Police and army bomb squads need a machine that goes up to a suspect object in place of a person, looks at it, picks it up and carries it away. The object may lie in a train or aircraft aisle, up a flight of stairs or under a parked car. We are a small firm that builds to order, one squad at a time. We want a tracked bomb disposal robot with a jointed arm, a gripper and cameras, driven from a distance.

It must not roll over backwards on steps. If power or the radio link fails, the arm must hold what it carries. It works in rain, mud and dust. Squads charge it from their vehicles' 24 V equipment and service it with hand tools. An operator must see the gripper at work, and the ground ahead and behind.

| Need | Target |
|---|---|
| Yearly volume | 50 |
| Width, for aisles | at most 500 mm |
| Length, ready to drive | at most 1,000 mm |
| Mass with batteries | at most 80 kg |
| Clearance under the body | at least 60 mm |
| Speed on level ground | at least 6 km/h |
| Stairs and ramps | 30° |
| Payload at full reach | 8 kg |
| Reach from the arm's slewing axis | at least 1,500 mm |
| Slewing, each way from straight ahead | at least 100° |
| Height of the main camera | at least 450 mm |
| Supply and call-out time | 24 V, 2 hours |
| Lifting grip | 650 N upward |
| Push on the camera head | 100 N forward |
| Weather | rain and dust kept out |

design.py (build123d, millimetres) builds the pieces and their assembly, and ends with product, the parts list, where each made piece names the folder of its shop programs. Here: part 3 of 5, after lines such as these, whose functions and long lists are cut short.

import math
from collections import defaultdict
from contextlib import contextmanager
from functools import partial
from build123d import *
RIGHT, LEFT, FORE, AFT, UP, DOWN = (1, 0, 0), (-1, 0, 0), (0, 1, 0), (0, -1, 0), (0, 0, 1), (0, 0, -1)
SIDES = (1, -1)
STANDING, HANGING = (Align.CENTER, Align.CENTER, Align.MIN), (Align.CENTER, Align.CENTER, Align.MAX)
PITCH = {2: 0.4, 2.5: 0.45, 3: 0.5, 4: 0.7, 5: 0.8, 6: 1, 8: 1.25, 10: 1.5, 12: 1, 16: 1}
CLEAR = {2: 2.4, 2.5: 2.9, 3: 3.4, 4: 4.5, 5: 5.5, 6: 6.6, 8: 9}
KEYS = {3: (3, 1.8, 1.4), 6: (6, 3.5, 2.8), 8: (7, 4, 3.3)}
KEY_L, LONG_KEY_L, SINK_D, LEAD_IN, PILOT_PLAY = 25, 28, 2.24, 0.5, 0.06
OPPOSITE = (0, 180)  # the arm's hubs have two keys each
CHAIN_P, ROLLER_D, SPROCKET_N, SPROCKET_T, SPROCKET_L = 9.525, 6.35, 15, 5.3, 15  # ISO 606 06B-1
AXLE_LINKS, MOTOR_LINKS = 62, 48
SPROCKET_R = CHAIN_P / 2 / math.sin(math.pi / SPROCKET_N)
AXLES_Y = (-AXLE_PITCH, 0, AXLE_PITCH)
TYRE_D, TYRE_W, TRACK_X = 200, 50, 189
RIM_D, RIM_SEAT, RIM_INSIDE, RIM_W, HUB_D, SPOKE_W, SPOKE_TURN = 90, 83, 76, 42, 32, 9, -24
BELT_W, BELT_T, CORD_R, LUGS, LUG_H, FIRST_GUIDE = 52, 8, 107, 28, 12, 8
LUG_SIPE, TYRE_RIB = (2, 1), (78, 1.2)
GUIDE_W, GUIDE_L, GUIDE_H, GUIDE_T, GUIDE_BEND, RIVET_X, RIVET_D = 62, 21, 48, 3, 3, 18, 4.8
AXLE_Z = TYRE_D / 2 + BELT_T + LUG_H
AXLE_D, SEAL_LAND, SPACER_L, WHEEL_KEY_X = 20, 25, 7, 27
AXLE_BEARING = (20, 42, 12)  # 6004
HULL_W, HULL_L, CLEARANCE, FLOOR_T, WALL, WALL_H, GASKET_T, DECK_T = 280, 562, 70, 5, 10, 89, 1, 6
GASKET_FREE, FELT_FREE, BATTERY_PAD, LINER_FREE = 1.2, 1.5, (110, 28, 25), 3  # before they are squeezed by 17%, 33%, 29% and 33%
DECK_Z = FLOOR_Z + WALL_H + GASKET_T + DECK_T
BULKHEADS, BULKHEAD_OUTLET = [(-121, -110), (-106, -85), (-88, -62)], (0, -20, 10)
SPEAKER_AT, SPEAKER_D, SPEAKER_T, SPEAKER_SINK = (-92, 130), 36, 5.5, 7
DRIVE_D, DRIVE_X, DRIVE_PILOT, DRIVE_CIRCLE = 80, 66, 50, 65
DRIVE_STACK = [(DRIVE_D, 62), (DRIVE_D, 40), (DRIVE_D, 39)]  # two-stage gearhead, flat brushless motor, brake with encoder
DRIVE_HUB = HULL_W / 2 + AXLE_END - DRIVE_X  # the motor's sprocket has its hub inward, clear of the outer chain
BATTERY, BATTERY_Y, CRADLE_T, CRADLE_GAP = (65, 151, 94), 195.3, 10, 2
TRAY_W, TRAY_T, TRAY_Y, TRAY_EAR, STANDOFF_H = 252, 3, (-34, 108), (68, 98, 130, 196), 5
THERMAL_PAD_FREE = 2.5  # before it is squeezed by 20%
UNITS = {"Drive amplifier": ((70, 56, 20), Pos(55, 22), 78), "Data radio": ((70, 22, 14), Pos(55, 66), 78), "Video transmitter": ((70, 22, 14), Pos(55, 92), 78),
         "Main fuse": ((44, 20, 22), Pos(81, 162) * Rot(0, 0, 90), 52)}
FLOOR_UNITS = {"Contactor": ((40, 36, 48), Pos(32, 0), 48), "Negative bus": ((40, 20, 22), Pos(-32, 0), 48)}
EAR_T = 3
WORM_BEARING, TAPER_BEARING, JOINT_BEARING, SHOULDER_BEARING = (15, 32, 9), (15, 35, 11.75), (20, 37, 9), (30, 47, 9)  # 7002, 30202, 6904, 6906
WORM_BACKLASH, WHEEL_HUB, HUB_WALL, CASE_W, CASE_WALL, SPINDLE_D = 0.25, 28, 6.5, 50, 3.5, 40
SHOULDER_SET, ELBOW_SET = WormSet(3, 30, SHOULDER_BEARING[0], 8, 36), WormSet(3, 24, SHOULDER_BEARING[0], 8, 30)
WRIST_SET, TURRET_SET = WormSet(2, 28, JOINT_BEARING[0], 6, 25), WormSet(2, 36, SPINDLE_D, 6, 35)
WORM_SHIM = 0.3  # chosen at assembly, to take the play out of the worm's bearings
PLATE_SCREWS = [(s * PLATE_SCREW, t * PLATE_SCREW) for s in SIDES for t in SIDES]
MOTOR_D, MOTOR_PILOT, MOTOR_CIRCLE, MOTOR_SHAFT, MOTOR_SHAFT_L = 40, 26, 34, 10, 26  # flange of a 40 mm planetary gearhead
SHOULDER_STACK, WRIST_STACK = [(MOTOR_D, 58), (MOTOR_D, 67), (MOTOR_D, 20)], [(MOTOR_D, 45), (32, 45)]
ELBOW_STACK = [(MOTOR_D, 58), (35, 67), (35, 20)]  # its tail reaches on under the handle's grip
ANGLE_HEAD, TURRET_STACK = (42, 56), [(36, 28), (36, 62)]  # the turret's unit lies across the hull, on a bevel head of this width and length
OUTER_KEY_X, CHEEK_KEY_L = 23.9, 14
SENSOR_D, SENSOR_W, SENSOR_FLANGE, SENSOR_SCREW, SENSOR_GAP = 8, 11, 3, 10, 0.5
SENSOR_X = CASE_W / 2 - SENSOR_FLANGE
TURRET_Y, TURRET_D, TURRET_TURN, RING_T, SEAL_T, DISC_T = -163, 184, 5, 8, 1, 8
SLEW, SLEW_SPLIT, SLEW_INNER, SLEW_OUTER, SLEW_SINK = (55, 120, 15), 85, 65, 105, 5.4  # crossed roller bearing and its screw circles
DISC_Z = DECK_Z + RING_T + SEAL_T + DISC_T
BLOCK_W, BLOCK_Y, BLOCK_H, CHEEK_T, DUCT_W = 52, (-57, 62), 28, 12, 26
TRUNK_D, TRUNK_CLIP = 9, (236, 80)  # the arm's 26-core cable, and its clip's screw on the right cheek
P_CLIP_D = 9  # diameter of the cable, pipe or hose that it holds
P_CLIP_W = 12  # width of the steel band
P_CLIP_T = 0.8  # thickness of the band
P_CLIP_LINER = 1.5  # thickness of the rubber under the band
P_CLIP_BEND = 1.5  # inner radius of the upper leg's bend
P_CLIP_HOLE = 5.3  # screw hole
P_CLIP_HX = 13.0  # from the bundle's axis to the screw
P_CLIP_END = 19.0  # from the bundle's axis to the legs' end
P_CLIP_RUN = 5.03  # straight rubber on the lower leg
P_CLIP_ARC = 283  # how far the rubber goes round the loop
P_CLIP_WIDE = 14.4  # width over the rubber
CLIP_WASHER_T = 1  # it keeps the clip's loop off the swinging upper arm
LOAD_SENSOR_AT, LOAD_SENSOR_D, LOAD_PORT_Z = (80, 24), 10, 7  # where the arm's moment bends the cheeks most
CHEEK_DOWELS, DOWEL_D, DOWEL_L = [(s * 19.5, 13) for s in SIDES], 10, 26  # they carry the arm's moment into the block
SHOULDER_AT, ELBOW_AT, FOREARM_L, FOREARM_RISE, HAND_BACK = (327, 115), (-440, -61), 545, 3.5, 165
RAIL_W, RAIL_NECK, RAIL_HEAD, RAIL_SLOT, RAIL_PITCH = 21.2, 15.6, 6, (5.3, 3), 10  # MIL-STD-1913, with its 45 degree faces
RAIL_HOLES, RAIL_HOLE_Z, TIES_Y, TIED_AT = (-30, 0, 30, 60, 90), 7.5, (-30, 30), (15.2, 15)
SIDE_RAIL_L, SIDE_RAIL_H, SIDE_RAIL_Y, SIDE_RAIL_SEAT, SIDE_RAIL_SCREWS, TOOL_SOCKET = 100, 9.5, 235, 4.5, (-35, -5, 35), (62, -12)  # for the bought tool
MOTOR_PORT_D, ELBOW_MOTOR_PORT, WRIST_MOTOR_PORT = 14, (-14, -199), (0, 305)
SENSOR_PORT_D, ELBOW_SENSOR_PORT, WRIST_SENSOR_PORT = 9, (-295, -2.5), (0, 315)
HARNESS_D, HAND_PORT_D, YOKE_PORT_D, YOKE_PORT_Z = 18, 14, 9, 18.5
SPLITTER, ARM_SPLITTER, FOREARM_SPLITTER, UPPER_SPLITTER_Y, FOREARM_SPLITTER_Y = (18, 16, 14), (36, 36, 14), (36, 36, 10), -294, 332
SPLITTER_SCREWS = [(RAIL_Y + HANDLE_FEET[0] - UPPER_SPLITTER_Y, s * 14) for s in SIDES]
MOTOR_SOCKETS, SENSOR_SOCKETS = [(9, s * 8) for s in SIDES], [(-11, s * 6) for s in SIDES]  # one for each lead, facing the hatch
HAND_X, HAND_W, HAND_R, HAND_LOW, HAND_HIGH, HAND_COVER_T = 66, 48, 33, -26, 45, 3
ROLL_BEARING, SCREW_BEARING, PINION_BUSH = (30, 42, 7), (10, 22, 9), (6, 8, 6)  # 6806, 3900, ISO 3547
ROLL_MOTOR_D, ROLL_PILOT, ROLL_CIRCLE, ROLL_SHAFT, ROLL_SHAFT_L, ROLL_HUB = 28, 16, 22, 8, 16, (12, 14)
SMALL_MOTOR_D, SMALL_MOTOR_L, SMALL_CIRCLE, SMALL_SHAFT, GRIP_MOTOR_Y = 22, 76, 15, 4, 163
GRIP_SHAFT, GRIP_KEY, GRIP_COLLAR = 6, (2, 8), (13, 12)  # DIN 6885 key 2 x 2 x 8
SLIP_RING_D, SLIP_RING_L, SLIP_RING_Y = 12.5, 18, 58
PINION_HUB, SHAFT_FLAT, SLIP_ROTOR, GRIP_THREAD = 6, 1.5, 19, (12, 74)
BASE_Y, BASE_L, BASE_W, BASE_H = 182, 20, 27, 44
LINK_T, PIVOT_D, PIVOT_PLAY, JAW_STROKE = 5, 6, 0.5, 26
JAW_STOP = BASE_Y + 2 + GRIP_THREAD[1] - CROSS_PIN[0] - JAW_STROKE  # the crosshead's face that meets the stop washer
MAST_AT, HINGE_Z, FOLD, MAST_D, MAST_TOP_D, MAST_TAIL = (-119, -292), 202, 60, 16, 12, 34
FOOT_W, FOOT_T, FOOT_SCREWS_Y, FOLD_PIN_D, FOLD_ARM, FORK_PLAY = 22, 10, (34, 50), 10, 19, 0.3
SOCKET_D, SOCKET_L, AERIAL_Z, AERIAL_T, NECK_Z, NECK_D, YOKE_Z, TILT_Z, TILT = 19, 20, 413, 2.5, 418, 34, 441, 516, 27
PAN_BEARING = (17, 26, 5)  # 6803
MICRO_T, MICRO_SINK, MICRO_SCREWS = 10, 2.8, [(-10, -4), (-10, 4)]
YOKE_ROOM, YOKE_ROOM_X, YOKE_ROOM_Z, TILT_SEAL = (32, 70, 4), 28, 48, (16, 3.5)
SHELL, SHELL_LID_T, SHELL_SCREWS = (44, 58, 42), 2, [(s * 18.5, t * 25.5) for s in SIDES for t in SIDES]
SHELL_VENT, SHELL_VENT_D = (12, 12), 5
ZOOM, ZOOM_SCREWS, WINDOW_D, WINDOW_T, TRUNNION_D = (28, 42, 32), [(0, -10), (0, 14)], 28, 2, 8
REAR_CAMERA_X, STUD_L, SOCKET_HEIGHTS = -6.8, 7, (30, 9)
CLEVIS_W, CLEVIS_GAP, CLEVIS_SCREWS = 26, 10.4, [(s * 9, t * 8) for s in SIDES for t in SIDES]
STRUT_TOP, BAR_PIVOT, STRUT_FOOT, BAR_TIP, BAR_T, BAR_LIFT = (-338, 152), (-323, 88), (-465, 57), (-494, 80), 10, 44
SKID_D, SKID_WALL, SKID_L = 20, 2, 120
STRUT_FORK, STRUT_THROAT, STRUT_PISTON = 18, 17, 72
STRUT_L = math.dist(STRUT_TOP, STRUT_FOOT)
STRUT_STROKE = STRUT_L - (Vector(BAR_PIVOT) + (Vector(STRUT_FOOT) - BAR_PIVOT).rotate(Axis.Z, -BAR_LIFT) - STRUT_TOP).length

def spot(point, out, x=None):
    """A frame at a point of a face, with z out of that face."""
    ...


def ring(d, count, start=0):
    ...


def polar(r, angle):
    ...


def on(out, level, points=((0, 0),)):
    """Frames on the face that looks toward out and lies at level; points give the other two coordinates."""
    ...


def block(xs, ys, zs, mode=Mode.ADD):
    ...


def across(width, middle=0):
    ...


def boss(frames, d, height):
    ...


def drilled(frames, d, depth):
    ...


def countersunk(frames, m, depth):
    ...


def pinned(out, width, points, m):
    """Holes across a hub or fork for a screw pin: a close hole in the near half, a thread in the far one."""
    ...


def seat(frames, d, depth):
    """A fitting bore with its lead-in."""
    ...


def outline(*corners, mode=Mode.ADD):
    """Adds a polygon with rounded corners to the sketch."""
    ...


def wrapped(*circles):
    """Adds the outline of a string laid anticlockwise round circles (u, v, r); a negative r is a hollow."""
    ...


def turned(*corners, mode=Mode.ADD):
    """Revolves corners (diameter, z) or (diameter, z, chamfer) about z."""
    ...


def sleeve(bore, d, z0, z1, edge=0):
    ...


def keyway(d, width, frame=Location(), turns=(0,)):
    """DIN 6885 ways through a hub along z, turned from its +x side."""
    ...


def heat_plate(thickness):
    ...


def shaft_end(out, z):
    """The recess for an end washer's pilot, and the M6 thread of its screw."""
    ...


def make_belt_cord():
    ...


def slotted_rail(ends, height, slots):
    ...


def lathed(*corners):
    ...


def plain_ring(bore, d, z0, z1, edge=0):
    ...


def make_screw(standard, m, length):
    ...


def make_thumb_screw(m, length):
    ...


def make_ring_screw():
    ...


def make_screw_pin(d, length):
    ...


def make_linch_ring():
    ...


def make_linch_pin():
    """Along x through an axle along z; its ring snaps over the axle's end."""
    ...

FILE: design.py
def make_pivot_pin():
    d, grip = PIVOT_D - 0.04, BASE_W + 2 * LINK_T + PIVOT_PLAY
    with BuildPart() as pin:
        turned((0, -grip - 2.5), (d, -grip - 2.5, 0.4), (d, -grip - 0.75), (5, -grip - 0.75), (5, -grip), (d, -grip), (d, 0), (9.5, 0), (9.5, 2, 0.6), (0, 2))  # DIN 6799 groove
    return pin.part


def make_nut(m, flats, height):
    with BuildPart() as nut:
        with BuildSketch():
            RegularPolygon(flats / 2, 6, major_radius=False)
            Circle(m / 2, mode=Mode.SUBTRACT)
        extrude(amount=height)
    return nut.part


def make_lock_nut(m, flats, height, overall):
    body = make_nut(m, flats, height)
    with BuildPart() as nut:
        add(body)
        turned((m, height), (flats - 0.5, height), (0.8 * flats, overall), (m, overall))
    return nut.part


def make_cross_dowel():
    with BuildPart() as dowel:
        sleeve(0, FOLD_PIN_D, *across(FOOT_W), 0.6)
        drilled(on(RIGHT, FOLD_PIN_D / 2), 5, FOLD_PIN_D)
    return dowel.part


def make_key(width, length, form):
    with BuildPart() as key:
        with BuildSketch(Plane.YZ):
            if form == "A":
                SlotOverall(length, width, rotation=90)
            else:
                Rectangle(width, length)
        extrude(amount=KEYS[width][0])
    return key.part


def make_circlip(bore, d, thick, gap):
    with BuildPart() as clip:
        sleeve(bore, d, 0, thick)
        block((-d, 0), across(gap), (0, thick), Mode.SUBTRACT)
    return clip.part


def make_bearing_ring(size, inner):
    """A worm's bearing has sloping raceways: its outer ring seats on the inner one from below."""
    bore, d, width = size
    split, face, slope = bore + 0.32 * (d - bore), d - 0.3 * (d - bore), 3 * (size in (WORM_BEARING, TAPER_BEARING))
    if inner:
        return lathed((bore, 0), (split - slope, 0), (split + slope, width), (bore, width))
    low, high = across(2 * slope * (width - 0.6) / width, split + 0.2)
    return lathed((low, 0.3), (face, 0.3), (face, 0), (d, 0, 0.3), (d, width, 0.3), (face, width), (face, width - 0.3), (high, width - 0.3))


def tooth_gap(gears):
    """The room that the worm's thread sweeps in its wheel, with the worm on +x."""
    pitch, hob = gears.module * gears.teeth / 2, gears.worm_d / 2 + 1.2 * gears.module
    top, steps, sections = pitch + 1.5 * gears.module, [(n / 6) ** 1.5 for n in range(7)], []

    def flank(r, root, z, side):
        """Where a flank crosses radius r: the widest that the thread stands there, over its whole pass."""
        widths = []
        for k in range(-100, 101):
            turn = math.acos(root / r) * k / 100
            along, toward = r * math.sin(turn), gears.offset - r * math.cos(turn)
            thread_half = gears.lead / 4 + WORM_BACKLASH / 2 - (math.hypot(toward, z) - gears.worm_d / 2) * math.tan(math.radians(20))
            widths.append(side * (turn - (along - gears.module / 2 * math.atan2(z, toward)) / pitch) + thread_half / pitch)
        return Vector(*polar(r, side * math.degrees(max(widths))), z)

    for k in range(-3, 4):
        z = k / 3 * (gears.width / 2 + 0.2)
        root = gears.offset - math.sqrt(hob ** 2 - z ** 2)
        left, right = [[flank(root + (top - root) * t, root, z, s) for t in steps] for s in SIDES]
        sections.append(Face(Wire([Edge.make_spline(left, parameters=steps), Edge.make_line(left[-1], right[-1]), Edge.make_spline(right, parameters=steps), Edge.make_line(right[0], left[0])])))
    with BuildPart() as gap:
        loft(sections)
    return gap.part


def make_worm_wheel(gears, keys):
    """Throated, so that its teeth wrap the worm and touch it along lines. One tooth stands on +x."""
    gap, bore, hub, half = tooth_gap(gears), gears.bore, gears.hub, WHEEL_HUB / 2
    with BuildPart() as wheel:
        with BuildSketch(Plane.XZ):
            Rectangle(gears.pocket / 2 - 1, gears.width, align=(Align.MIN, Align.CENTER))
            with Locations((gears.offset, 0)):
                Circle(gears.worm_d / 2 - gears.module, mode=Mode.SUBTRACT)
        revolve(axis=Axis.Z)
        with PolarLocations(0, gears.teeth, 180 / gears.teeth):
            add(gap, mode=Mode.SUBTRACT)
        turned((0, -half), (bore + 5, -half), (bore + 5, 0.5 - half), (hub, 0.5 - half), (hub, half - 0.5), (bore + 5, half - 0.5), (bore + 5, half), (0, half))
        seat(on(UP, half) + on(DOWN, -half), bore, WHEEL_HUB)
        keyway(bore, gears.key, turns=keys)
    return wheel.part


def make_angle_sensor():
    with BuildPart() as sensor:
        with BuildSketch():
            wrapped((0, 0, SENSOR_W / 2 - 0.2), (SENSOR_SCREW, 0, SENSOR_W / 2 - 0.2))
        extrude(amount=SENSOR_FLANGE)
        boss(on(DOWN, 0), SENSOR_D, SENSOR_X - WHEEL_HUB / 2)
        countersunk(on(UP, SENSOR_FLANGE, [(SENSOR_SCREW, 0)]), 3, SENSOR_FLANGE)
    return sensor.part


def make_side_rail():
    blank, holes = slotted_rail(across(SIDE_RAIL_L), SIDE_RAIL_H, 10), on(UP, SIDE_RAIL_H, [(0, y) for y in SIDE_RAIL_SCREWS])
    with BuildPart() as rail:
        add(blank)
        drilled(holes, CLEAR[4], SIDE_RAIL_H)
        drilled(holes, 8.5, SIDE_RAIL_H - SIDE_RAIL_SEAT)
    return rail.part


def make_slew_outer_ring():
    with BuildPart() as outer:
        sleeve(SLEW_SPLIT + 0.1, SLEW[1], -SLEW[2], 0, 0.5)
        drilled(on(UP, 0, ring(SLEW_OUTER, 8, 22.5)), CLEAR[5], SLEW[2])
        drilled(on(UP, 0, ring(SLEW_OUTER, 8, 22.5)), 9.5, SLEW_SINK)
    return outer.part


def make_slew_inner_ring():
    with BuildPart() as inner:
        sleeve(SLEW[0], SLEW_SPLIT - 0.1, -SLEW[2], 0, 0.5)
        drilled(on(UP, 0, ring(SLEW_INNER, 8)), 5, SLEW[2])
    return inner.part


def make_sprocket():
    with BuildSketch() as gap:
        wrapped((SPROCKET_R, 0, ROLLER_D / 2 + 0.03), (SPROCKET_R + 4, -5.4, 0), (SPROCKET_R + 4, 5.4, 0))
    with BuildPart() as sprocket:
        with BuildSketch():
            Circle(SPROCKET_R + 1.9)
            with PolarLocations(0, SPROCKET_N):
                add(gap.sketch, mode=Mode.SUBTRACT)
        extrude(amount=SPROCKET_T)
        boss(on(UP, 0), 34, SPROCKET_L)
        drilled(on(DOWN, 0), AXLE_D, SPROCKET_L)
        keyway(AXLE_D, 6)
    return sprocket.part


def make_chain(links):
    run, pins = (links - SPROCKET_N) / 2, []
    for k in range(links):
        half, s = divmod(k, links / 2)
        pin = Vector((min(s, run) - run / 2) * CHAIN_P, 0) + polar(SPROCKET_R, 90 - max(s - run, 0) * 360 / SPROCKET_N)
        pins.append(pin.rotate(Axis.Z, 180 * half) + (run / 2 * CHAIN_P, 0))
    plates = [Location((p + q) / 2, (0, 0, math.degrees(math.atan2(q.Y - p.Y, q.X - p.X)))) for p, q in zip(pins, pins[1:] + pins[:1])]
    with BuildPart() as chain:
        for first, near, far in ((0, 2.9, 4.3), (1, 4.3, 5.4)):
            with BuildSketch(Plane.XY.offset(near), Plane.XY.offset(-far)):
                with Locations(*plates[first::2]):
                    SlotCenterToCenter(CHAIN_P, 8.2 - 0.4 * first)
            extrude(amount=far - near)
        with Locations(*pins):
            Cylinder(ROLLER_D / 2, 5.8)
    return chain.part


def make_chain_tensioner():
    """Two shoes that ride on the chain's runs, and the ratchet straps that draw them together."""
    back = SPROCKET_R + 4.1
    with BuildPart() as tensioner:
        with BuildSketch():
            with GridLocations(0, 2 * back + 5, 1, 2):
                SlotOverall(30, 5)
        extrude(amount=7, both=True)
        for s in SIDES:
            block(across(8), across(2 * back), (s * 5.8, s * 7))
    return tensioner.part


def make_tyre():
    """Its bore is 2 mm under the rim's size; it is stretched on and bonded."""
    half, bead = TYRE_W / 2, RIM_W / 2 - 3
    with BuildPart() as tyre:
        with BuildSketch(Plane.XZ):
            side = [(RIM_SEAT / 2 - 1, bead), (RIM_D / 2 - 1, bead), (RIM_D / 2 - 1, bead + 3), (RIM_D / 2, bead + 3), (55, half, 8), (TYRE_D / 2, half, 21)]
            outline(*[(r, -z, *rest) for r, z, *rest in side], *reversed(side))
            with Locations(*[(TYRE_RIB[0], s * half) for s in SIDES]):
                Circle(TYRE_RIB[1])
        revolve(axis=Axis.Z)
    return tyre.part


def make_track_rivet():
    return lathed((0, -BELT_T - 1.5), (7, -BELT_T - 1.5, 0.8), (7, -BELT_T), (RIVET_D, -BELT_T), (RIVET_D, 0), (12, 0), (12, 0.5), (6, 1.6), (2.6, 1.6), (2.6, -2), (0, -2))


def motor_stack(stack):
    """Gearhead, motor and brake in a row behind z = 0, with a seam between them."""
    z, side = 0, []
    for d, length in stack:
        side += [(d - 1, z), (d, z - 0.5), (d, z - length + 0.5), (d - 1, z - length)]
        z -= length
    return lathed((0, 0), *dict.fromkeys(side), (0, z))


def gear_motor(stack, pilot, circle, m, shaft):
    body = motor_stack(stack)
    with BuildPart() as motor:
        add(body)
        boss(on(UP, 0), pilot - 0.02, 2)
        drilled(on(UP, 0, ring(circle, 4, 45)), m, 2 * m + 1)
        drilled(on(UP, 2), shaft + 0.1, 14)
    return motor.part


def make_turret_motor():
    body, (width, length) = motor_stack(TURRET_STACK), ANGLE_HEAD
    with BuildPart() as motor:
        with BuildSketch():
            RectangleRounded(width, width, 3)
        extrude(amount=-length)
        add(spot((0, width / 2, width / 2 - length), AFT) * body)
        boss(on(UP, 0), MOTOR_PILOT - 0.02, 2)
        drilled(on(UP, 0, PLATE_SCREWS), 4, 11)
        drilled(on(UP, 2), MOTOR_SHAFT + 0.1, 14)
    return motor.part


def make_drive_shaft():
    end = DRIVE_HUB + SPROCKET_L - 0.3
    with BuildPart() as shaft:
        turned((0, -12), (25, -12), (25, DRIVE_HUB), (AXLE_D, DRIVE_HUB), (AXLE_D, end, 0.5), (0, end))
        block((0, AXLE_D / 2 + 2.5), across(6), (DRIVE_HUB + 1, end - 1))
        shaft_end(UP, end)
    return shaft.part


def make_keyed_shaft(d, length, key_w, key_l):
    with BuildPart() as shaft:
        sleeve(0, d, -12, length, 0.4)
        block((0, d / 2 + 0.4 * key_w), across(key_w), (length - 2 - key_l, length - 2))
    return shaft.part


def make_flatted_shaft(inside, length):
    with BuildPart() as shaft:
        sleeve(0, SMALL_SHAFT - 0.025, -inside, length, 0.2)
        block((SHAFT_FLAT, SMALL_SHAFT), across(SMALL_SHAFT), (3, length), Mode.SUBTRACT)
    return shaft.part


def make_micro_motor():
    with BuildPart() as motor:
        block((-13, 7), across(14), (-MICRO_T, 0))
        boss(on(LEFT, -13, [(0, -MICRO_T / 2)]), MICRO_T - 0.2, 20)
        drilled(on(UP, 0), SMALL_SHAFT + 0.1, 8)
        drilled(on(UP, 0, MICRO_SCREWS), 2.2, MICRO_T)
        drilled(on(DOWN, -MICRO_T, MICRO_SCREWS), 4.2, MICRO_SINK)
    return motor.part


def make_slip_ring():
    return lathed((0, -SLIP_RING_L), (SLIP_RING_D, -SLIP_RING_L, 0.3), (SLIP_RING_D, 0), (6.6, 0), (6.6, -12), (0, -12))


def make_cradle_liner():
    """It takes up the batteries' tolerance."""
    half, rear = BATTERY[0] + CRADLE_GAP, -BATTERY[1] / 2 - CRADLE_GAP
    with BuildPart() as liner:
        block(across(2 * half), (rear, 65), (0, CRADLE_T))
        block(across(2 * (half - LINER_FREE)), (rear + LINER_FREE, 65), (0, CRADLE_T), Mode.SUBTRACT)
    return liner.part


def make_battery():
    with BuildPart() as battery:
        Box(*BATTERY, align=STANDING)
        fillet(battery.edges().filter_by(Axis.Z), 3)
        boss(on(UP, BATTERY[2], [(s * 20, -60) for s in SIDES]), 10, 8)  # M5 terminals with their bolts
    return battery.part


def make_boxed_unit(size, span, upright):
    w, length, h = size
    with BuildPart() as unit:
        Box(*size, align=STANDING)
        fillet(unit.edges().filter_by(Axis.Z), 2)
        Box(span + 8, 12, EAR_T, align=STANDING)
        drilled(on(DOWN, 0, [(s * span / 2, 0) for s in SIDES]), CLEAR[3], EAR_T)
        for s in SIDES:  # sockets
            if upright:
                block((s * 2, s * (w / 2 - 2)), across(length - 4), (h - 2, h), Mode.SUBTRACT)
            else:
                block(across(w - 8), across(4, s * length / 2), (h - 9, h - 1), Mode.SUBTRACT)
                block(across(4, s * w / 2), across(length - 8), (h - 7, h - 1), Mode.SUBTRACT)
    return unit.part


def make_stud_camera(size, lens):
    """A sealed camera on a hollow M6 stud; lens is the frame of its window."""
    with BuildPart() as camera:
        Box(*size, align=STANDING)
        chamfer(camera.edges(), 0.8)
        boss(on(DOWN, 0), 6, STUD_L)
        drilled([lens], 10, 2)
        boss([lens * Pos(0, 0, -2)], 6, 1.5)
    return camera.part


def make_zoom_camera():
    with BuildPart() as camera:
        Box(*ZOOM)
        boss(on(FORE, ZOOM[1] / 2), 22, 4)
        drilled(on(DOWN, -ZOOM[2] / 2, ZOOM_SCREWS), 3, 6)
    return camera.part


def make_lamp():
    return lathed((0, -5), (4, -5, 0.4), (4, 0), (10, 0), (10, 4), (7, 5.5), (0, 5.5))


def make_panel_socket(length):
    return lathed((0, -length), (12, -length, 0.5), (12, 0), (15, 0), (15, 2), (12, 2), (12, 8, 0.5), (9, 8), (9, 3), (0, 3))


def make_load_sensor():
    """The knurled band round its middle bites into the reamed hole."""
    body, knurl, middle = LOAD_SENSOR_D - 0.1, LOAD_SENSOR_D + 0.09, CHEEK_T / 2
    return lathed((0, 0), (body, 0, 0.5), (body, middle - 2), (knurl, middle - 2), (knurl, middle + 2), (body, middle + 2), (body, CHEEK_T, 0.5), (0, CHEEK_T))


def make_camera_socket():
    shell = make_panel_socket(4)
    with BuildPart() as socket:
        add(shell)
        boss(on(UP, 3, [(0, 0), *ring(5.5, 5)]), 1, 4.5)
    return socket.part


def make_bulkhead_elbow():
    nut = make_nut(10, 15, 3)
    with BuildPart() as elbow:
        turned((0, -DECK_T), (12, -DECK_T, 0.5), (12, 3), (14, 3), (14, 17, 2), (0, 17))
        add(nut)
        boss([spot(BULKHEAD_OUTLET, FORE)], 11, -BULKHEAD_OUTLET[1])
        boss([spot(BULKHEAD_OUTLET, FORE)], 14, 9)
    return elbow.part

def make_harness_splitter():
    w, length, h = SPLITTER
    with BuildPart() as splitter:
        Box(w, length + 4, h, align=STANDING)
        for s in SIDES:
            block(across(w - 2), (s * length / 2, s * length), (1, h - 1), Mode.SUBTRACT)  # sockets
    return splitter.part


def junction_block(size, sockets):
    """It lies along x, with its sockets on top."""
    with BuildPart() as splitter:
        Box(*size, align=STANDING)
        fillet(splitter.edges().filter_by(Axis.Z), 1)
        drilled(on(DOWN, 0, SPLITTER_SCREWS), CLEAR[4], size[2])
        for points, port in sockets:
            drilled(on(UP, size[2], points), port - 1, 6)
    return splitter.part


def make_arm_splitter():
    blank = junction_block(ARM_SPLITTER, [(MOTOR_SOCKETS, MOTOR_PORT_D), (SENSOR_SOCKETS, SENSOR_PORT_D)])
    with BuildPart() as splitter:
        add(blank)
        block(across(4, -ARM_SPLITTER[0] / 2), across(20, -6.5), across(8, 6), Mode.SUBTRACT)  # the forearm trunk's socket
    return splitter.part


def make_forearm_splitter():
    return junction_block(FOREARM_SPLITTER, [(MOTOR_SOCKETS + SENSOR_SOCKETS[:1], SENSOR_PORT_D)])


def make_p_clip_band():
    r, b = P_CLIP_D / 2 + P_CLIP_LINER + P_CLIP_T / 2, P_CLIP_BEND + P_CLIP_T / 2  # to the middle of the band: the loop, the upper leg's bend
    zl, zu = r + P_CLIP_T / 2, 1.5 * P_CLIP_T + 0.2
    fall = math.asin((zl - zu - b) / (r + b))
    xb = (r + b) * math.cos(fall)
    deg = math.degrees(fall)
    with BuildPart() as band:
        with BuildLine(Plane.XZ) as path:
            Line((P_CLIP_END, P_CLIP_T / 2), (0, P_CLIP_T / 2))
            CenterArc((0, zl), r, -90, -270 - deg)
            CenterArc((xb, zu + b), b, 180 - deg, 90 + deg)
            Line((xb, zu), (P_CLIP_END, zu))
        with BuildSketch(Plane(origin=(P_CLIP_END, 0, P_CLIP_T / 2), x_dir=(0, 1, 0), z_dir=(-1, 0, 0))):
            Rectangle(P_CLIP_W, P_CLIP_T)
        sweep(path=path.line)
        with Locations((P_CLIP_HX, 0)):
            Cylinder(P_CLIP_HOLE / 2, 10, mode=Mode.SUBTRACT)
        fillet(band.edges().filter_by(Axis.Z).group_by(Axis.X)[-1], 0.4 * P_CLIP_W)  # the legs' rounded ends
    return band.part


def make_p_clip_liner():
    r = P_CLIP_D / 2 + P_CLIP_LINER  # the band's inside
    zl = r + P_CLIP_T
    with BuildPart() as liner:
        with BuildSketch(Plane.YZ) as channel:  # a channel that grips the band's edges
            with Locations((0, (P_CLIP_T + P_CLIP_LINER - 0.8) / 2)):
                Rectangle(P_CLIP_WIDE, P_CLIP_T + P_CLIP_LINER + 0.8)
            with Locations((0, P_CLIP_T / 2)):
                Rectangle(P_CLIP_W + 0.1, P_CLIP_T + 0.1, mode=Mode.SUBTRACT)
            with Locations((0, -0.5)):
                Rectangle(P_CLIP_W - 4, 1.2, mode=Mode.SUBTRACT)
        extrude(amount=P_CLIP_RUN)
        revolve(channel.sketch, axis=Axis((0, 0, zl), (0, 1, 0)), revolution_arc=P_CLIP_ARC)
        split(bisect_by=Plane.XY)  # the screw presses the lips flat on the face below
    return liner.part


def make_cable_tie():
    """Through a hole of the tool rail, over its head and round the trunk."""
    left, (right, z) = -RAIL_NECK / 2, TIED_AT
    with BuildPart() as tie:
        with BuildSketch(Plane.XZ):
            with Locations((left - TRUNK_D / 2 - 2, z)):
                Rectangle(3, 5)
            with Locations(((left + right) / 2, z)):
                SlotCenterToCenter(right - left, TRUNK_D + 2)
                SlotCenterToCenter(right - left, TRUNK_D, mode=Mode.SUBTRACT)
        extrude(amount=1.75, both=True)
    return tie.part


def make_speaker():
    return lathed((0, 1.5), (28, 0.5), (32, 0), (SPEAKER_D, 0), (SPEAKER_D, 2), (18, 3.5), (18, SPEAKER_T), (0, SPEAKER_T))


def make_power_switch():
    with BuildPart() as switch:
        turned((0, -22), (12, -22), (12, 0), (15, 0), (15, 3, 1), (0, 3))
        block((-6, 6), across(2.5), (3, 15))  # key
    return switch.part


def make_stop_button():
    return lathed((0, -26), (16, -26), (16, 0), (22, 0), (22, 7), (14, 7), (14, 12), (40, 12), (40, 20, 4), (0, 20))


def make_aerial_socket(d, height):
    return lathed((0, -9), (6, -9, 0.5), (6, 0), (d, 0), (d, 0.45 * height), (d + 1.5, 0.45 * height), (d + 1.5, height, 0.5), (5, height), (5, height - 6), (0, height - 6))


def make_whip_aerial():
    return lathed((0, -4.5), (5, -4.5), (5, 0), (10, 0), (10, 24), (5.5, 32), (4.5, 55), (2, 58), (2, 190), (4, 191), (4, 196, 1), (0, 196))


def make_rod_aerial():
    return lathed((0, -4.5), (5, -4.5), (5, 0), (9, 0), (9, 12), (8, 14), (7, 75), (4, 136, 1), (0, 136))


def make_standoff():
    body = make_nut(3, 5, STANDOFF_H)
    with BuildPart() as standoff:
        add(body)
        sleeve(0, 3, -4, 0.8)
    return standoff.part


def make_strut_body():
    with BuildPart() as strut:
        sleeve(0, 15, STRUT_THROAT, STRUT_PISTON + 10, 1)
        block(across(STRUT_FORK), across(12), (-7, STRUT_THROAT + 4))
        block(across(CLEVIS_GAP), across(20), (-7, STRUT_THROAT), Mode.SUBTRACT)
        pinned(LEFT, STRUT_FORK, [(0, 0)], 6)
        drilled(on(UP, STRUT_PISTON + 5), 12.1, STRUT_STROKE + 5)
        drilled(on(DOWN, STRUT_PISTON), 8.1, 10)
    return strut.part


def make_strut_rod():
    with BuildPart() as rod:
        turned((0, STRUT_PISTON), (12, STRUT_PISTON), (12, STRUT_PISTON + 5), (8, STRUT_PISTON + 5), (8, STRUT_L), (0, STRUT_L))
        boss(on(RIGHT, -BAR_T / 2, [(0, STRUT_L)]), 14, BAR_T)
        drilled(on(RIGHT, BAR_T / 2, [(0, STRUT_L)]), 6.1, BAR_T)
    return rod.part


def make_skid_plug():
    return lathed((0, -12), (SKID_D - 2 * SKID_WALL + 0.5, -12, 1), (SKID_D - 2 * SKID_WALL + 0.5, 0), (SKID_D, 0), (SKID_D, 4, 1.5), (0, 4))


# ---------------------------------------------------------------- parts list

pieces, makers = {}, {}
ALLOY, SHEET_ALLOY, STAINLESS, SHAFT_STEEL, BRONZE = "aluminium 6061-T6", "aluminium 5052-H32", "stainless steel 303", "alloy steel 42CrMo4", "phosphor bronze"
BLACK, CHARCOAL, BRIGHT = "#1e1d20 anodised aluminium", "#34333a paint", "aluminium"


def made(material, finish, *names):
    for name in names:
        folder = name.lower().replace(" ", "_").replace("-", "_")
        pieces[name], makers[name] = {"folder": folder, "material": material, "finish": finish}, globals()["make_" + folder]


def bought(name, maker, sold_as, material, finish, grams, *threads, **more):
    pieces[name], makers[name] = {"bought": sold_as, "material": material, "finish": finish, "grams": grams, "threads": list(threads), **more}, maker


def thread(male, m, start, end, pitch=None):
    return {"male": male, "d": m, "pitch": pitch or PITCH[m], "from": list(start), "to": list(end)}


def stud(m, length, pitch=None):
    return thread(True, m, (0, 0, 0), (0, 0, -length), pitch)


def bought_motor(name, sold_as, grams, stack, pilot, circle, m, shaft_d, shaft, shaft_grams, *shaft_threads):
    holes = [thread(False, m, (*p, 0), (*p, -2 * m - 1)) for p in ring(circle, 4, 45)]
    bought(name, partial(gear_motor, stack, pilot, circle, m, shaft_d), sold_as, "steel", "black paint", grams, *holes)
    bought(name + " shaft", shaft, sold_as, "steel", "steel", shaft_grams, *shaft_threads)


made(ALLOY, CHARCOAL, "Floor", "Hull side", "Front wall", "Rear wall", "Deck", "Lid")
made(ALLOY, BLACK, "Axle housing", "Motor plate", "Arched motor plate", "Case cover", "Wrist case", "Elbow case", "Elbow lid", "Shoulder case", "Shoulder lid",
     "Turret ring", "Turret disc", "Turret case", "Turret block", "Cable duct", "Upper arm tube", "Tool rail", "Handle", "Forearm root", "Forearm tube", "Forearm end",
     "Hand body", "Hand cover", "Roll head", "Claw base", "Claw plate", "Finger", "Finger link", "Mast foot", "Mast collar", "Pan spigot", "Pan neck",
     "Head yoke", "Yoke cover", "Camera shell", "Hanger hook", "Bar clevis", "Anti-flip bar", "Skid tube", "Hatch cover", "Handle saddle", "Front grip", "Rear grip")
made("aluminium 7075-T6", BLACK, "Worm cap", "Mast tube", "Mast slider", "Cross bar", "Large end washer")
made(ALLOY, BRIGHT, "Rim", "Motor bracket", "Turret spindle", "Roll spindle", "Sprocket spacer", "Battery cradle", "Heat sink")
made(SHEET_ALLOY, BRIGHT, "Electronics tray", "Aerial plate", "Camera lid")
made(STAINLESS, "stainless steel", "Bearing spacer", "Shoulder spacer", "End washer", "Small end washer", "Grip screw", "Screw spacer", "Pan pinion")
made(SHAFT_STEEL, "steel", "Worm", "Elbow worm", "Shoulder worm", "Joint shaft", "Elbow shaft", "Shoulder shaft", "Roll pinion", "Roll gear")
made(SHAFT_STEEL, "nickel", "Axle")
made(BRONZE, "bronze", "Pan gear", "Tilt trunnion")
made("nickel silver", "nickel", "Crosshead")
made("structural steel S355", "#1e1d20 paint", "Outrigger cheek")
made("structural steel S355", "#55504a paint", "Track guide")
made("rubber NR", "#6a6a6c rubber", "Belt")
made("rubber EPDM", "black rubber", "Deck gasket", "Lid gasket", "Finger pad", "Inlet seal", "Trunk seal")
made("felt", "dark grey felt", "Turret seal")
made("foam", "black foam", "Battery pad", "Hatch gasket", "Hand gasket", "Yoke gasket", "Camera gasket")
made("FR4", "green", "Controller board")
pieces["Grip screw"]["threads"] = [thread(True, 10, (0, 0, GRIP_THREAD[1]), (0, 0, GRIP_THREAD[0])), thread(False, 5, (0, 0, GRIP_THREAD[1]), (0, 0, GRIP_THREAD[1] - 14))]
pieces["Crosshead"]["threads"] = [thread(False, 10, (-7, 0, 0), (JAW_STOP, 0, 0))]
pieces["Tilt trunnion"]["threads"] = [thread(True, 6, (0, 0, -6), (0, 0, -1.6))]
pieces["Camera shell"]["threads"] = [thread(False, 6, (-SHELL[0] / 2, 0, 0), (6 - SHELL[0] / 2, 0, 0)), thread(False, 12, (0, -SHELL[1] / 2, 0), (0, 4 - SHELL[1] / 2, 0))]

bought_motor("Drive motor", "planetary gear motor 80 mm with flat brushless motor, 24 V, 300 W, 20:1, 190 rpm, 15 N m, 45 N m peak, with spring brake and encoder", 3500,
             DRIVE_STACK, DRIVE_PILOT, DRIVE_CIRCLE, 6, 25, make_drive_shaft, 130, thread(False, 6, (0, 0, DRIVE_HUB + 11.7), (0, 0, DRIVE_HUB - 1.3)))
make_motor_shaft = partial(make_keyed_shaft, MOTOR_SHAFT, MOTOR_SHAFT_L, 3, 14)
for motor_name, rating, motor_grams, motor_sizes in (("Shoulder motor", "100 W, 56:1, 60 rpm, 14 N m, 20 N m peak, with spring brake", 1050, SHOULDER_STACK),
                                                     ("Elbow motor", "70 W, 68:1, 45 rpm, 12 N m, 16 N m peak, with spring brake", 880, ELBOW_STACK),
                                                     ("Wrist motor", "30 W, 36:1, 80 rpm, 3.2 N m, 4.8 N m peak", 490, WRIST_STACK)):
    bought_motor(motor_name, f"sealed planetary gear motor 40 mm, 24 V, {rating}", motor_grams, motor_sizes, MOTOR_PILOT, MOTOR_CIRCLE, 4, MOTOR_SHAFT, make_motor_shaft, 24)
TURRET_MOTOR = "right-angle gear motor 42 mm with a planetary and a bevel stage, 24 V, 40 W, 25:1, 110 rpm, 3 N m, 4.5 N m peak"
bought("Turret motor", make_turret_motor, TURRET_MOTOR, "steel", "black paint", 780, *[thread(False, 4, (*p, 0), (*p, -11)) for p in PLATE_SCREWS])
bought("Turret motor shaft", make_motor_shaft, TURRET_MOTOR, "steel", "steel", 24)
bought_motor("Roll motor", "planetary gear motor 28 mm, 24 V, 15 W, 128:1, 40 rpm, 3.4 N m, 4.6 N m peak, with encoder", 260, [(ROLL_MOTOR_D, SMALL_MOTOR_L / 2)] * 2, ROLL_PILOT, ROLL_CIRCLE, 3, ROLL_SHAFT,
             partial(make_keyed_shaft, ROLL_SHAFT, ROLL_SHAFT_L, 3, 10), 11)
bought_motor("Grip motor", "planetary gear motor 22 mm, 24 V, 25 W, 29:1, 190 rpm, 1.2 N m, 2.1 N m peak, with encoder and keyed 6 mm shaft", 170, [(SMALL_MOTOR_D, SMALL_MOTOR_L / 2)] * 2, 9, SMALL_CIRCLE, 2, GRIP_SHAFT,
             partial(make_keyed_shaft, GRIP_SHAFT, 20, *GRIP_KEY), 7)
HEAD_MOTOR, SLIP_RING = "micro worm gear motor 12 V, 16 rpm, 0.4 N m, 0.65 N m peak, with absolute encoder on its output", "capsule slip ring 12.5 mm, 18 ways, 2 A"
SLEW_BEARING, STRUT = "sealed slewing bearing RU85UU with crossed rollers, bore 55, outside 120, 15 wide", "gas spring 8/15, fork and eye, 50 mm stroke, 150 N"
bought("Head motor", make_micro_motor, HEAD_MOTOR, "steel", "steel", 22)
bought("Head motor shaft", partial(make_flatted_shaft, 8, 12), HEAD_MOTOR, "steel", "steel", 2)
bought("Slip ring", make_slip_ring, SLIP_RING, "PA6", "black plastic", 7)
bought("Slip ring rotor", partial(plain_ring, 0, 6.5, -12, SLIP_ROTOR), SLIP_RING, "PA6", "black plastic", 3)
bought("Slew outer ring", make_slew_outer_ring, SLEW_BEARING, "bearing steel 100Cr6", "steel", 620)
bought("Slew inner ring", make_slew_inner_ring, SLEW_BEARING, "bearing steel 100Cr6", "steel", 380, *[thread(False, 5, (*p, 0), (*p, -SLEW[2])) for p in ring(SLEW_INNER, 8)])
bought("Strut body", make_strut_body, STRUT, "steel", "black paint", 55, thread(False, 6, (CLEVIS_GAP / 2, 0, 0), (STRUT_FORK / 2, 0, 0)))
bought("Strut rod", make_strut_rod, STRUT, "steel", "chrome", 40)
BEARINGS = {"Axle bearing": ("sealed ball bearing 6004-2RS", AXLE_BEARING, 69), "Worm bearing": ("angular contact ball bearing 7002 B", WORM_BEARING, 32),
            "Joint bearing": ("sealed ball bearing 6904-2RS", JOINT_BEARING, 37), "Shoulder bearing": ("sealed ball bearing 6906-2RS", SHOULDER_BEARING, 49),
            "Roll bearing": ("sealed ball bearing 6806-2RS", ROLL_BEARING, 25), "Screw bearing": ("double-row angular contact ball bearing 3900-2RS", SCREW_BEARING, 14),
            "Pan bearing": ("sealed ball bearing 6803-2RS", PAN_BEARING, 8), "Taper bearing": ("taper roller bearing 30202", TAPER_BEARING, 53)}
for bearing_name, (sold, size, weight) in BEARINGS.items():
    bought(bearing_name + " outer", partial(make_bearing_ring, size, False), sold, "bearing steel 100Cr6", "steel", round(0.65 * weight))
    bought(bearing_name + " inner", partial(make_bearing_ring, size, True), sold, "bearing steel 100Cr6", "steel", round(0.35 * weight))
WHEELS = {"Turret": (TURRET_SET, (0,), 500), "Shoulder": (SHOULDER_SET, OPPOSITE, 1090), "Elbow": (ELBOW_SET, OPPOSITE, 660), "Joint": (WRIST_SET, OPPOSITE, 370)}
for wheel_name, (worm_set, wheel_keys, weight) in WHEELS.items():
    bought(wheel_name + " wheel", partial(make_worm_wheel, worm_set, wheel_keys),
           f"throated worm wheel of aluminium bronze CuAl10Fe5Ni5, module {worm_set.module}, {worm_set.teeth} teeth, right hand, bored {worm_set.bore} and keywayed", "bronze", "bronze", weight)
    ring_d, ring_top = 2 * worm_set.sensor_r + 5, WHEEL_HUB / 2 - SENSOR_GAP
    bought(wheel_name + " sensor ring", partial(plain_ring, worm_set.hub - 0.02, ring_d, worm_set.width / 2, ring_top), f"press-on magnetic code ring {worm_set.hub:g} x {ring_d}", "steel", "grey steel",
           round((ring_d ** 2 - worm_set.hub ** 2) * (ring_top - worm_set.width / 2) * 0.005))
bought("Angle sensor", make_angle_sensor, "potted absolute magnetic angle sensor for a code ring, without contact, 3.3 V, analogue output", "PA6", "black plastic", 3)
for key_width, key_length, key_form in ((3, 8, "A"), (6, KEY_L, "A"), (8, LONG_KEY_L, "B"), (8, CHEEK_KEY_L, "B")):
    bought(f"Key {key_width}x{key_length}", partial(make_key, key_width, key_length, key_form), f"parallel key DIN6885 {key_form} {key_width} x {KEYS[key_width][0]} x {key_length}", "steel C45", "steel",
           round(key_width * KEYS[key_width][0] * key_length * 0.0073, 1))
for chain_name, chain_links in (("Axle chain", AXLE_LINKS), ("Motor chain", MOTOR_LINKS)):
    bought(chain_name, partial(make_chain, chain_links), f"roller chain 06B-1, simplex, {chain_links} pitches", "steel", "grey steel", round(3.9 * chain_links))
bought("Chain tensioner", make_chain_tensioner, "floating clip-on tensioner for 06B-1, two shoes and two ratchet straps", "HDPE", "white plastic", 5)
for unit_name, sold, weight in (("Drive amplifier", "dual brushless amplifier 24 V, 2 x 25 A, 2 x 50 A peak, with brake outputs and encoder inputs", 160),
                                ("Data radio", "data radio 900 MHz, 5 V 2 W", 45), ("Video transmitter", "video and audio transmitter 2.4 GHz with four-way switch, 12 V 6 W", 50),
                                ("Contactor", "two-pole DC contactor 2 x 50 A, coil 24 V 3 W", 190), ("Negative bus", "covered bus bar 100 A with M5 studs", 35),
                                ("Main fuse", "fuse block with blade fuses 40 A, 15 A, 10 A and 5 A and a 10 A blocking diode, 32 V", 45)):
    size, _, ear_span = (UNITS | FLOOR_UNITS)[unit_name]
    bought(unit_name, partial(make_boxed_unit, size, ear_span, unit_name in FLOOR_UNITS), sold, *(("PA6", "black plastic") if unit_name in ("Main fuse", *FLOOR_UNITS) else ("aluminium", BRIGHT)), weight)
for pin_name, pin_d, pin_length, weight in (("Clevis pin", 6, CLEVIS_W + 9, 13), ("Strut pin", 6, STRUT_FORK + 1, 9)):
    bought(pin_name, partial(make_screw_pin, pin_d, pin_length), f"screw pin with ring, {pin_d} x {pin_length}, locking patch on its M{pin_d} tip", "stainless steel 304", "stainless steel",
           weight, thread(True, pin_d, (0, 0, -0.65 * pin_length), (0, 0, -pin_length)))
bought("Mast pin", partial(make_screw_pin, 3, 5), "ring-head screw M3 x 5 with locking patch, stainless", "stainless steel 304", "stainless steel", 2, stud(3, 5))
LINCH_PIN = "linch pin 4.5 x 22 with spring clip ring"
bought("Wheel pin", make_linch_pin, LINCH_PIN, "steel", "blackened steel", 6)
bought("Wheel pin ring", make_linch_ring, LINCH_PIN, "spring steel", "blackened steel", 1, flexible=True)
bought("Fold stop pin", make_cross_dowel, "cross dowel M5, 10 x 22, stainless", "stainless steel 303", "stainless steel", 12, thread(False, 5, (-FOLD_PIN_D / 2, 0, 0), (FOLD_PIN_D / 2, 0, 0)))
bought("Jaw stop washer", partial(plain_ring, 5.3, 15, 0, 2), "thick washer DIN7349 5.3 x 15 x 2, stainless", "stainless steel 304", "stainless steel", 2.4)
bought("Pinion bush", partial(plain_ring, PINION_BUSH[0], PINION_BUSH[1] + 0.04, 0, PINION_BUSH[2], 0.3), "wrapped PTFE-lined bush 6 x 8 x 6", "bronze", "bronze", 1)
bought("Side rail", make_side_rail, "accessory rail MIL-STD-1913, 100 long", "aluminium", BLACK, 35)
bought("Pivot pin", make_pivot_pin, "headed pin with E-clip groove, 6 h11 x 40, stainless", "stainless steel 303", "stainless steel", 10)
bought("Sprocket", make_sprocket, "sprocket 06B-1, 15 teeth, bore 20, keyway 6, short hub", "steel C45", "steel", 90)
bought("Tyre", make_tyre, "solid-core rubber tyre 200 x 50, filled with soft polyurethane", "rubber", "#3c3a3a rubber", 1350)
bought("Belt cord", make_belt_cord, "endless woven aramid cord band 28 x 1.2, 12 kN", "fabric", "yellow fabric", 60)
for bush_name, bush_bore, bush_hole, bush_length, bush_grams in (("Turret bush", TRUNK_D, HARNESS_D, 5, 1.2), ("Hand bush", 11, HAND_PORT_D, 4, 0.3), ("Yoke bush", 6.5, YOKE_PORT_D, 2, 0.1),
                                                                 ("Motor lead bush", 4, MOTOR_PORT_D, 3, 0.5), ("Thin lead bush", 2, SENSOR_PORT_D, 3, 0.2)):
    bought(bush_name, partial(plain_ring, bush_bore, bush_hole + 0.6, -bush_length, 0, 0.4), f"split push-in rubber cable grommet for a {bush_hole} hole, bore {bush_bore}", "rubber EPDM", "black rubber", bush_grams)
P_CLIP = "P-clip 9 mm, band 12 wide, rubber-lined steel, M5"
bought("P-clip band", make_p_clip_band, P_CLIP, "zinc steel", "zinc steel", 5.2)
bought("P-clip liner", make_p_clip_liner, P_CLIP, "rubber", "black rubber", 1.0, flexible=True)
bought("Cable tie", make_cable_tie, "cable tie 3.5 x 140, weatherproof", "PA6", "black plastic", 0.5, flexible=True)
bought("Tilt seal", partial(plain_ring, TRUNNION_D + 0.2, TILT_SEAL[0], 0, TILT_SEAL[1]), "self-adhesive felt washer 8 x 16 x 3.5, greased", "felt", "dark grey felt", 0.2)
for shim_name, shim_d in (("Worm shim", WORM_BEARING[1]), ("Taper shim", TAPER_BEARING[1])):
    bought(shim_name, partial(plain_ring, shim_d - 10, shim_d - 0.2, 0, WORM_SHIM), f"shim ring DIN988 {shim_d - 10} x {shim_d} x {WORM_SHIM}", "steel", "steel", 1)
bought("Track rivet", make_track_rivet, "large-flange blind rivet 4.8 x 12, stainless", "stainless steel 304", "stainless steel", 2.3, set=True)
bought("Axle seal", partial(lathed, (SEAL_LAND, 4), (38, 4), (38, 0), (42, 0, 0.5), (42, 7), (SEAL_LAND, 7)), "rotary shaft seal 25 x 42 x 7, type A, nbr", "rubber NBR", "black rubber", 9)
bought("Housing circlip", partial(make_circlip, 37.5, 44.5, 1.75, 8), "internal circlip DIN472 42 x 1.75", "spring steel", "blackened steel", 5, flexible=True)
bought("Turret circlip", partial(make_circlip, 37.5, 46, 1.75, 4), "external circlip DIN471 40 x 1.75", "spring steel", "blackened steel", 6, flexible=True)
bought("Roll circlip", partial(make_circlip, 28.6, 35, 1.5, 3), "external circlip DIN471 30 x 1.5", "spring steel", "blackened steel", 3, flexible=True)
bought("Cradle liner", make_cradle_liner, "self-adhesive EPDM foam tape 10 x 3", "foam", "black foam", 2)
bought("Battery", make_battery, "sealed lead-acid battery 12 V, 8 Ah, 151 x 65 x 94, high-rate type with M5 terminals", "ABS", "dark grey plastic", 2650)
bought("Board standoff", make_standoff, "hexagon standoff M3 x 5, male-female", "brass", "brass", 1, stud(3, 4), thread(False, 3, (0, 0, STANDOFF_H), (0, 0, 0.8)))
bought("Thermal pad", partial(heat_plate, THERMAL_PAD_FREE), "soft self-adhesive silicone thermal pad 60 x 27 x 2.5, insulating, 5 W/mK", "silicone", "grey rubber", 10)
bought("Rear camera", partial(make_stud_camera, (24, 33, 20), Pos(0, 0, 20)), "sealed colour camera with infrared lamps, 12 V 2 W, M6 stud", "aluminium", "black paint", 45, stud(6, STUD_L))
bought("Front camera", partial(make_stud_camera, (24, 24, 14), spot((0, 12, 7), FORE)), "flat sealed colour camera with infrared lamps, 12 V 2 W, M6 stud", "aluminium", "black paint", 25, stud(6, STUD_L))
bought("Claw camera", partial(make_stud_camera, (28, 26, 32), spot((0, 13, 17), FORE)), "sealed colour camera, 12 V 1 W, M6 stud", "aluminium", "black paint", 50, stud(6, STUD_L))
bought("Zoom camera", make_zoom_camera, "zoom camera module 26x with microphone, 12 V 4 W", "aluminium", "black paint", 110,
       *[thread(False, 3, (*p, -ZOOM[2] / 2), (*p, 6 - ZOOM[2] / 2)) for p in ZOOM_SCREWS])
bought("Camera window", partial(plain_ring, 0, WINDOW_D, -WINDOW_T, 0), "glass window 28 x 2", "glass", "clear", 3)
bought("Lamp", make_lamp, "sealed LED lamp 12 V 0.5 W, M4 stud", "aluminium", "clear", 2, stud(4, 5))
bought("Charge socket", partial(make_panel_socket, 7), "sealed panel socket M12 x 1, T-coded, female, 4 pins, 12 A", "brass", "brass", 12, stud(12, 7))
bought("Tether socket", partial(make_panel_socket, 7), "sealed panel socket M12 x 1, A-coded, male, 8 pins, 2 A", "brass", "brass", 12, stud(12, 7))
bought("Tool socket", partial(make_panel_socket, 4), "sealed panel socket M12 x 1, B-coded, female, 5 pins, 4 A", "brass", "nickel", 9, stud(12, 4))
bought("Vent", partial(lathed, (7, -10), (12, -10, 0.5), (12, 0), (16, 0), (16, 6, 1), (0, 6), (0, 4), (7, 4)), "membrane vent plug M12 x 1, IP67, for battery boxes", "PA6", "black plastic", 2, stud(12, 10))
bought("Camera vent", partial(lathed, (3, -5), (SHELL_VENT_D + 0.08, -5, 0.4), (SHELL_VENT_D + 0.08, 0), (7, 0), (7, 1, 0.3), (0, 1), (0, 0), (3, 0)),
       "press-in membrane vent for a 5 hole, IP67", "PA6", "black plastic", 0.1)
bought("Camera socket", make_camera_socket, "sealed service socket M12 x 1, 6 pins", "brass", "nickel", 9, stud(12, 4))
bought("Bulkhead elbow", make_bulkhead_elbow, "sealed right-angle bulkhead connector M12 x 1, keyed", "brass", "nickel", 30, stud(12, DECK_T))
bought("Harness splitter", make_harness_splitter, "potted connector block with keyed sockets, self-adhesive, 10 A", "PA6", "grey plastic", 8)
bought("Arm splitter", make_arm_splitter, "potted connector block IP67 on a 26-core cable, with keyed sealed sockets: two of 4 ways 10 A, two of 3 ways, one of 18 ways 3 A", "aluminium", BRIGHT, 30)
bought("Forearm splitter", make_forearm_splitter, "potted connector block IP67 between a 17-core and a 12-core cable, with three keyed sealed sockets of 3 ways 4 A", "aluminium", BRIGHT, 22)
bought("Load sensor", make_load_sensor, "knurled press-in strain sensor 10 x 12, full bridge 1000 ohm, IP67", "stainless steel 304", "blackened steel", 6)
bought("Speaker", make_speaker, "waterproof loudspeaker, 36 mm, 8 ohm, 1 W", "steel", "black paint", 10)
bought("Power switch", make_power_switch, "lit key switch M12 x 1, 24 V 4 A", "zinc", "chrome", 20, stud(12, 14))
bought("Stop button", make_stop_button, "sealed emergency stop switch M16 with 40 mm mushroom, latching, NC contact 5 A", "PA6", "red plastic", 28, stud(16, 12, 1))
bought("Stop button nut", partial(make_nut, 16, 19, 3), "panel nut M16 x 1", "brass", "nickel", 3, thread(False, 16, (0, 0, 0), (0, 0, 3), 1))
for aerial_name, sold, aerial, socket in (("Whip aerial", "whip aerial 900 MHz", make_whip_aerial, (10.5, SOCKET_HEIGHTS[0])),
                                          ("Rod aerial", "rod aerial 2.4 GHz", make_rod_aerial, (9, SOCKET_HEIGHTS[1]))):
    bought(aerial_name, aerial, sold, "TPE", "black plastic", 12, stud(5, 4.5))
    bought(aerial_name + " socket", partial(make_aerial_socket, *socket), "coaxial bulkhead base for " + sold, "brass", "nickel", round(0.7 * socket[1]),
           stud(6, 9), thread(False, 5, (0, 0, socket[1]), (0, 0, socket[1] - 6)))
for tie_name, tie_length in (("Tie screw", 80), ("Long tie screw", 100)):
    bought(tie_name, partial(make_screw, "ISO10642", 4, tie_length), f"long countersunk machine screw M4 x {tie_length}, class 8.8", "steel", "blackened steel", tie_length / 10,
           thread(True, 4, (0, 0, 25 - tie_length), (0, 0, -tie_length)))
bought("Turret tie screw", partial(make_screw, "ISO4762", 4, 90), "long socket cap screw M4 x 90, class 8.8", "steel", "blackened steel", 9, thread(True, 4, (0, 0, -70), (0, 0, -90)))
bought("Ring screw", make_ring_screw, "ring-head thumb screw M6 x 18, stainless", "stainless steel 304", "stainless steel", 13, stud(6, 18))
bought("Collar knob", partial(make_thumb_screw, 4, 22), "knurled thumb screw M4 x 22", "steel", "blackened steel", 7, stud(4, 22))
bought("Fold screw", partial(make_thumb_screw, 5, 25), "knurled thumb screw M5 x 25 with locking patch", "steel", "blackened steel", 12, stud(5, 25))
bought("Skid plug", make_skid_plug, "rubber end plug for tube 20 x 2", "rubber", "black rubber", 4)
for part_name, standard_name, maker in (("Thin nut", "ISO4035 M6", partial(make_nut, 6, 10, 3)), ("Pin clip", "DIN6799 5", partial(make_circlip, 5, 11, 0.7, 4.1)),
                                        ("Hinge nut", "ISO7040 M5", partial(make_lock_nut, 5, 8, 4.7, 6.2)), ("Clevis nut", "ISO7040 M6", partial(make_lock_nut, 6, 10, 5.2, 7)),
                                        ("Bearing nut", "ISO4035 M10", partial(make_nut, 10, 16, 5)), ("Clip washer", "ISO7089 M5", partial(plain_ring, 5.3, 10, 0, CLIP_WASHER_T)),
                                        ("Cheek dowel", "ISO2338 10x26", partial(plain_ring, 0, DOWEL_D, 0, DOWEL_L, 1))):
    pieces[part_name], makers[part_name] = {"bought": standard_name, "finish": "stainless steel"}, maker


# ---------------------------------------------------------------- where each copy sits, in the order of assembly
# Screws and nuts go in with sealing threadlocker, but for those of the lid and the hatch covers. The hull's plates, the axle housings, the turret's parts, the gear cases'
# lids, the angle sensors, the plugs in the arm's tubes, the roll head and the pan neck are bedded in flange sealant, and the port of the hand's lead is filled with silicone;
# none of these films is drawn

places, bodies, joins, joints, couples, benches = defaultdict(list), defaultdict(list), [], [], [], [[]]
SCREWS = {"Cap": ("ISO4762", "stainless steel"), "Button": ("ISO7380", "stainless steel"), "Countersunk": ("ISO10642", "blackened steel"), "Set": ("ISO4026", "stainless steel")}

ROBOT = Location()
DECK = Pos(0, 0, DECK_Z)
RING = Pos(0, TURRET_Y, DECK_Z)
TURRET = Pos(0, TURRET_Y, DISC_Z) * Rot(0, 0, TURRET_TURN)
SHOULDER = TURRET * Pos(0, *SHOULDER_AT)
ELBOW = SHOULDER * Pos(0, *ELBOW_AT)
FOREARM = ELBOW * Rot(FOREARM_RISE, 0, 0)
WRIST = FOREARM * Pos(0, FOREARM_L, 0)
HAND = WRIST * Rot(HAND_BACK - FOREARM_RISE, 0, 0)
CLAW = HAND * spot((HAND_X, 0, 0), FORE, RIGHT)
JAWS = CLAW * spot((0, 0, 0), LEFT, UP)
MAST = Pos(*MAST_AT)
YOKE = MAST * Pos(0, 0, YOKE_Z)
CAMERA = MAST * Pos(0, 0, TILT_Z) * Rot(TILT, 0, 0)
FOLD_LOCK = MAST * DECK * spot((0, -MAST_D / 2, FOOT_T / 2), AFT)
FLIP = Rot(180, 0, 0)


def point(frame, local=(0, 0, 0)):
    return [round(c, 4) for c in (frame * Pos(*local)).position]


def heading(frame, local=UP):
    return [round(c, 7) for c in (frame * Pos(*local)).position - frame.position]


def side_on(x, y=0, z=0):
    """The frame of a flat piece that is drawn in (y, z), with its underside at x."""
    return spot((x, y, z), RIGHT, FORE)


def copy(piece, body, place):
    places[piece].append(place)
    bodies[body].append(f"{piece}-{len(places[piece])}")
    return bodies[body][-1]


def step(names, frame, way=UP, travel=30, **more):
    if isinstance(way, list):
        more["path"] = [heading(frame, move) for move in way]
    elif benches[-1] and "in_place" not in more:
        more |= {"from": heading(frame, way), "travel": travel}
    benches[-1].append({"put": names, **more})
    return names


def put(piece, body, place, way=UP, travel=30, join=None, **more):
    """One copy and its step; it comes from way (or by a list of moves), in its own coordinates."""
    name, = step([copy(piece, body, place)], place, way, travel, **more)
    if join:
        joins.append([name, *join])
    return name


@contextmanager
def group(name, frame, way=UP, travel=60, **more):
    benches.append([])
    yield
    steps = benches.pop()
    benches[-1].append({"group": name, "steps": steps})
    step(["@" + name], frame, way, travel, **more)


def screws(kind, m, length, body, frame, spots, finish=None):
    name, (standard, usual) = f"{kind} screw M{m}x{length}", SCREWS[kind]
    pieces[name], makers[name] = {"bought": f"{standard} M{m}x{length}", "finish": finish or usual}, partial(make_screw, standard, m, length)
    return step([copy(name, body, frame * s) for s in spots], frame * spots[0], UP, length + 2)


def bearing(kind, housing, shaft, place, way=UP, pressed=("outer",)):
    """Both rings; housing and shaft are each a body and the copy that carries the ring. Rings that aren't pressed are held endwise."""
    seats = {"outer": housing, "inner": shaft}
    rings = {which: copy(f"{kind} {which}", body, place) for which, (body, _) in seats.items()}
    step(list(rings.values()), place, way, 50)
    joins.extend([rings[which], seats[which][1], "press"] for which in pressed)


def coming(piece):
    return f"{piece}-{len(places[piece]) + 1}"


def key(body, shaft, d, width, z, length=KEY_L, end=0, turns=(0,), way=RIGHT):
    """end: the end of the shaft from which it comes to a closed seat."""
    depth = KEYS[width][1]
    return [put(f"Key {width}x{length}", body, shaft * Rot(0, 0, turn) * Pos(d / 2 - depth, 0, z), [(depth + 0.1, 0, 0), (0, 0, 30 * end)] if end else way, 15) for turn in turns]


def end_screw(washer, body, frame):
    put(washer, body, frame, UP, 8)
    screws("Countersunk", 6, 16, body, frame, on(UP, 2))


def joint(name, parent, child, frame, axis=UP, kind="hinge", **more):
    joints.append({"name": name, "type": kind, "on": parent, "moves": child, "at": point(frame), "axis": heading(frame, axis), **more})


def boxed_units(units, z):
    for name, (_, place, span) in units.items():
        put(name, "hull", Pos(0, 0, z) * place, UP, 100)
        screws("Cap", 3, 8 if units is FLOOR_UNITS else 6, "hull", place, on(UP, z + EAR_T, [(s * span / 2, 0) for s in SIDES]))


def axle_frame(side, k):
    """The middle axle stands half a tooth on, as its chains have an odd half pitch."""
    return side * spot((HULL_W / 2, AXLES_Y[k], AXLE_Z), RIGHT, UP) * Rot(0, 0, SPOKE_TURN - 180 / SPROCKET_N * (k == 1))
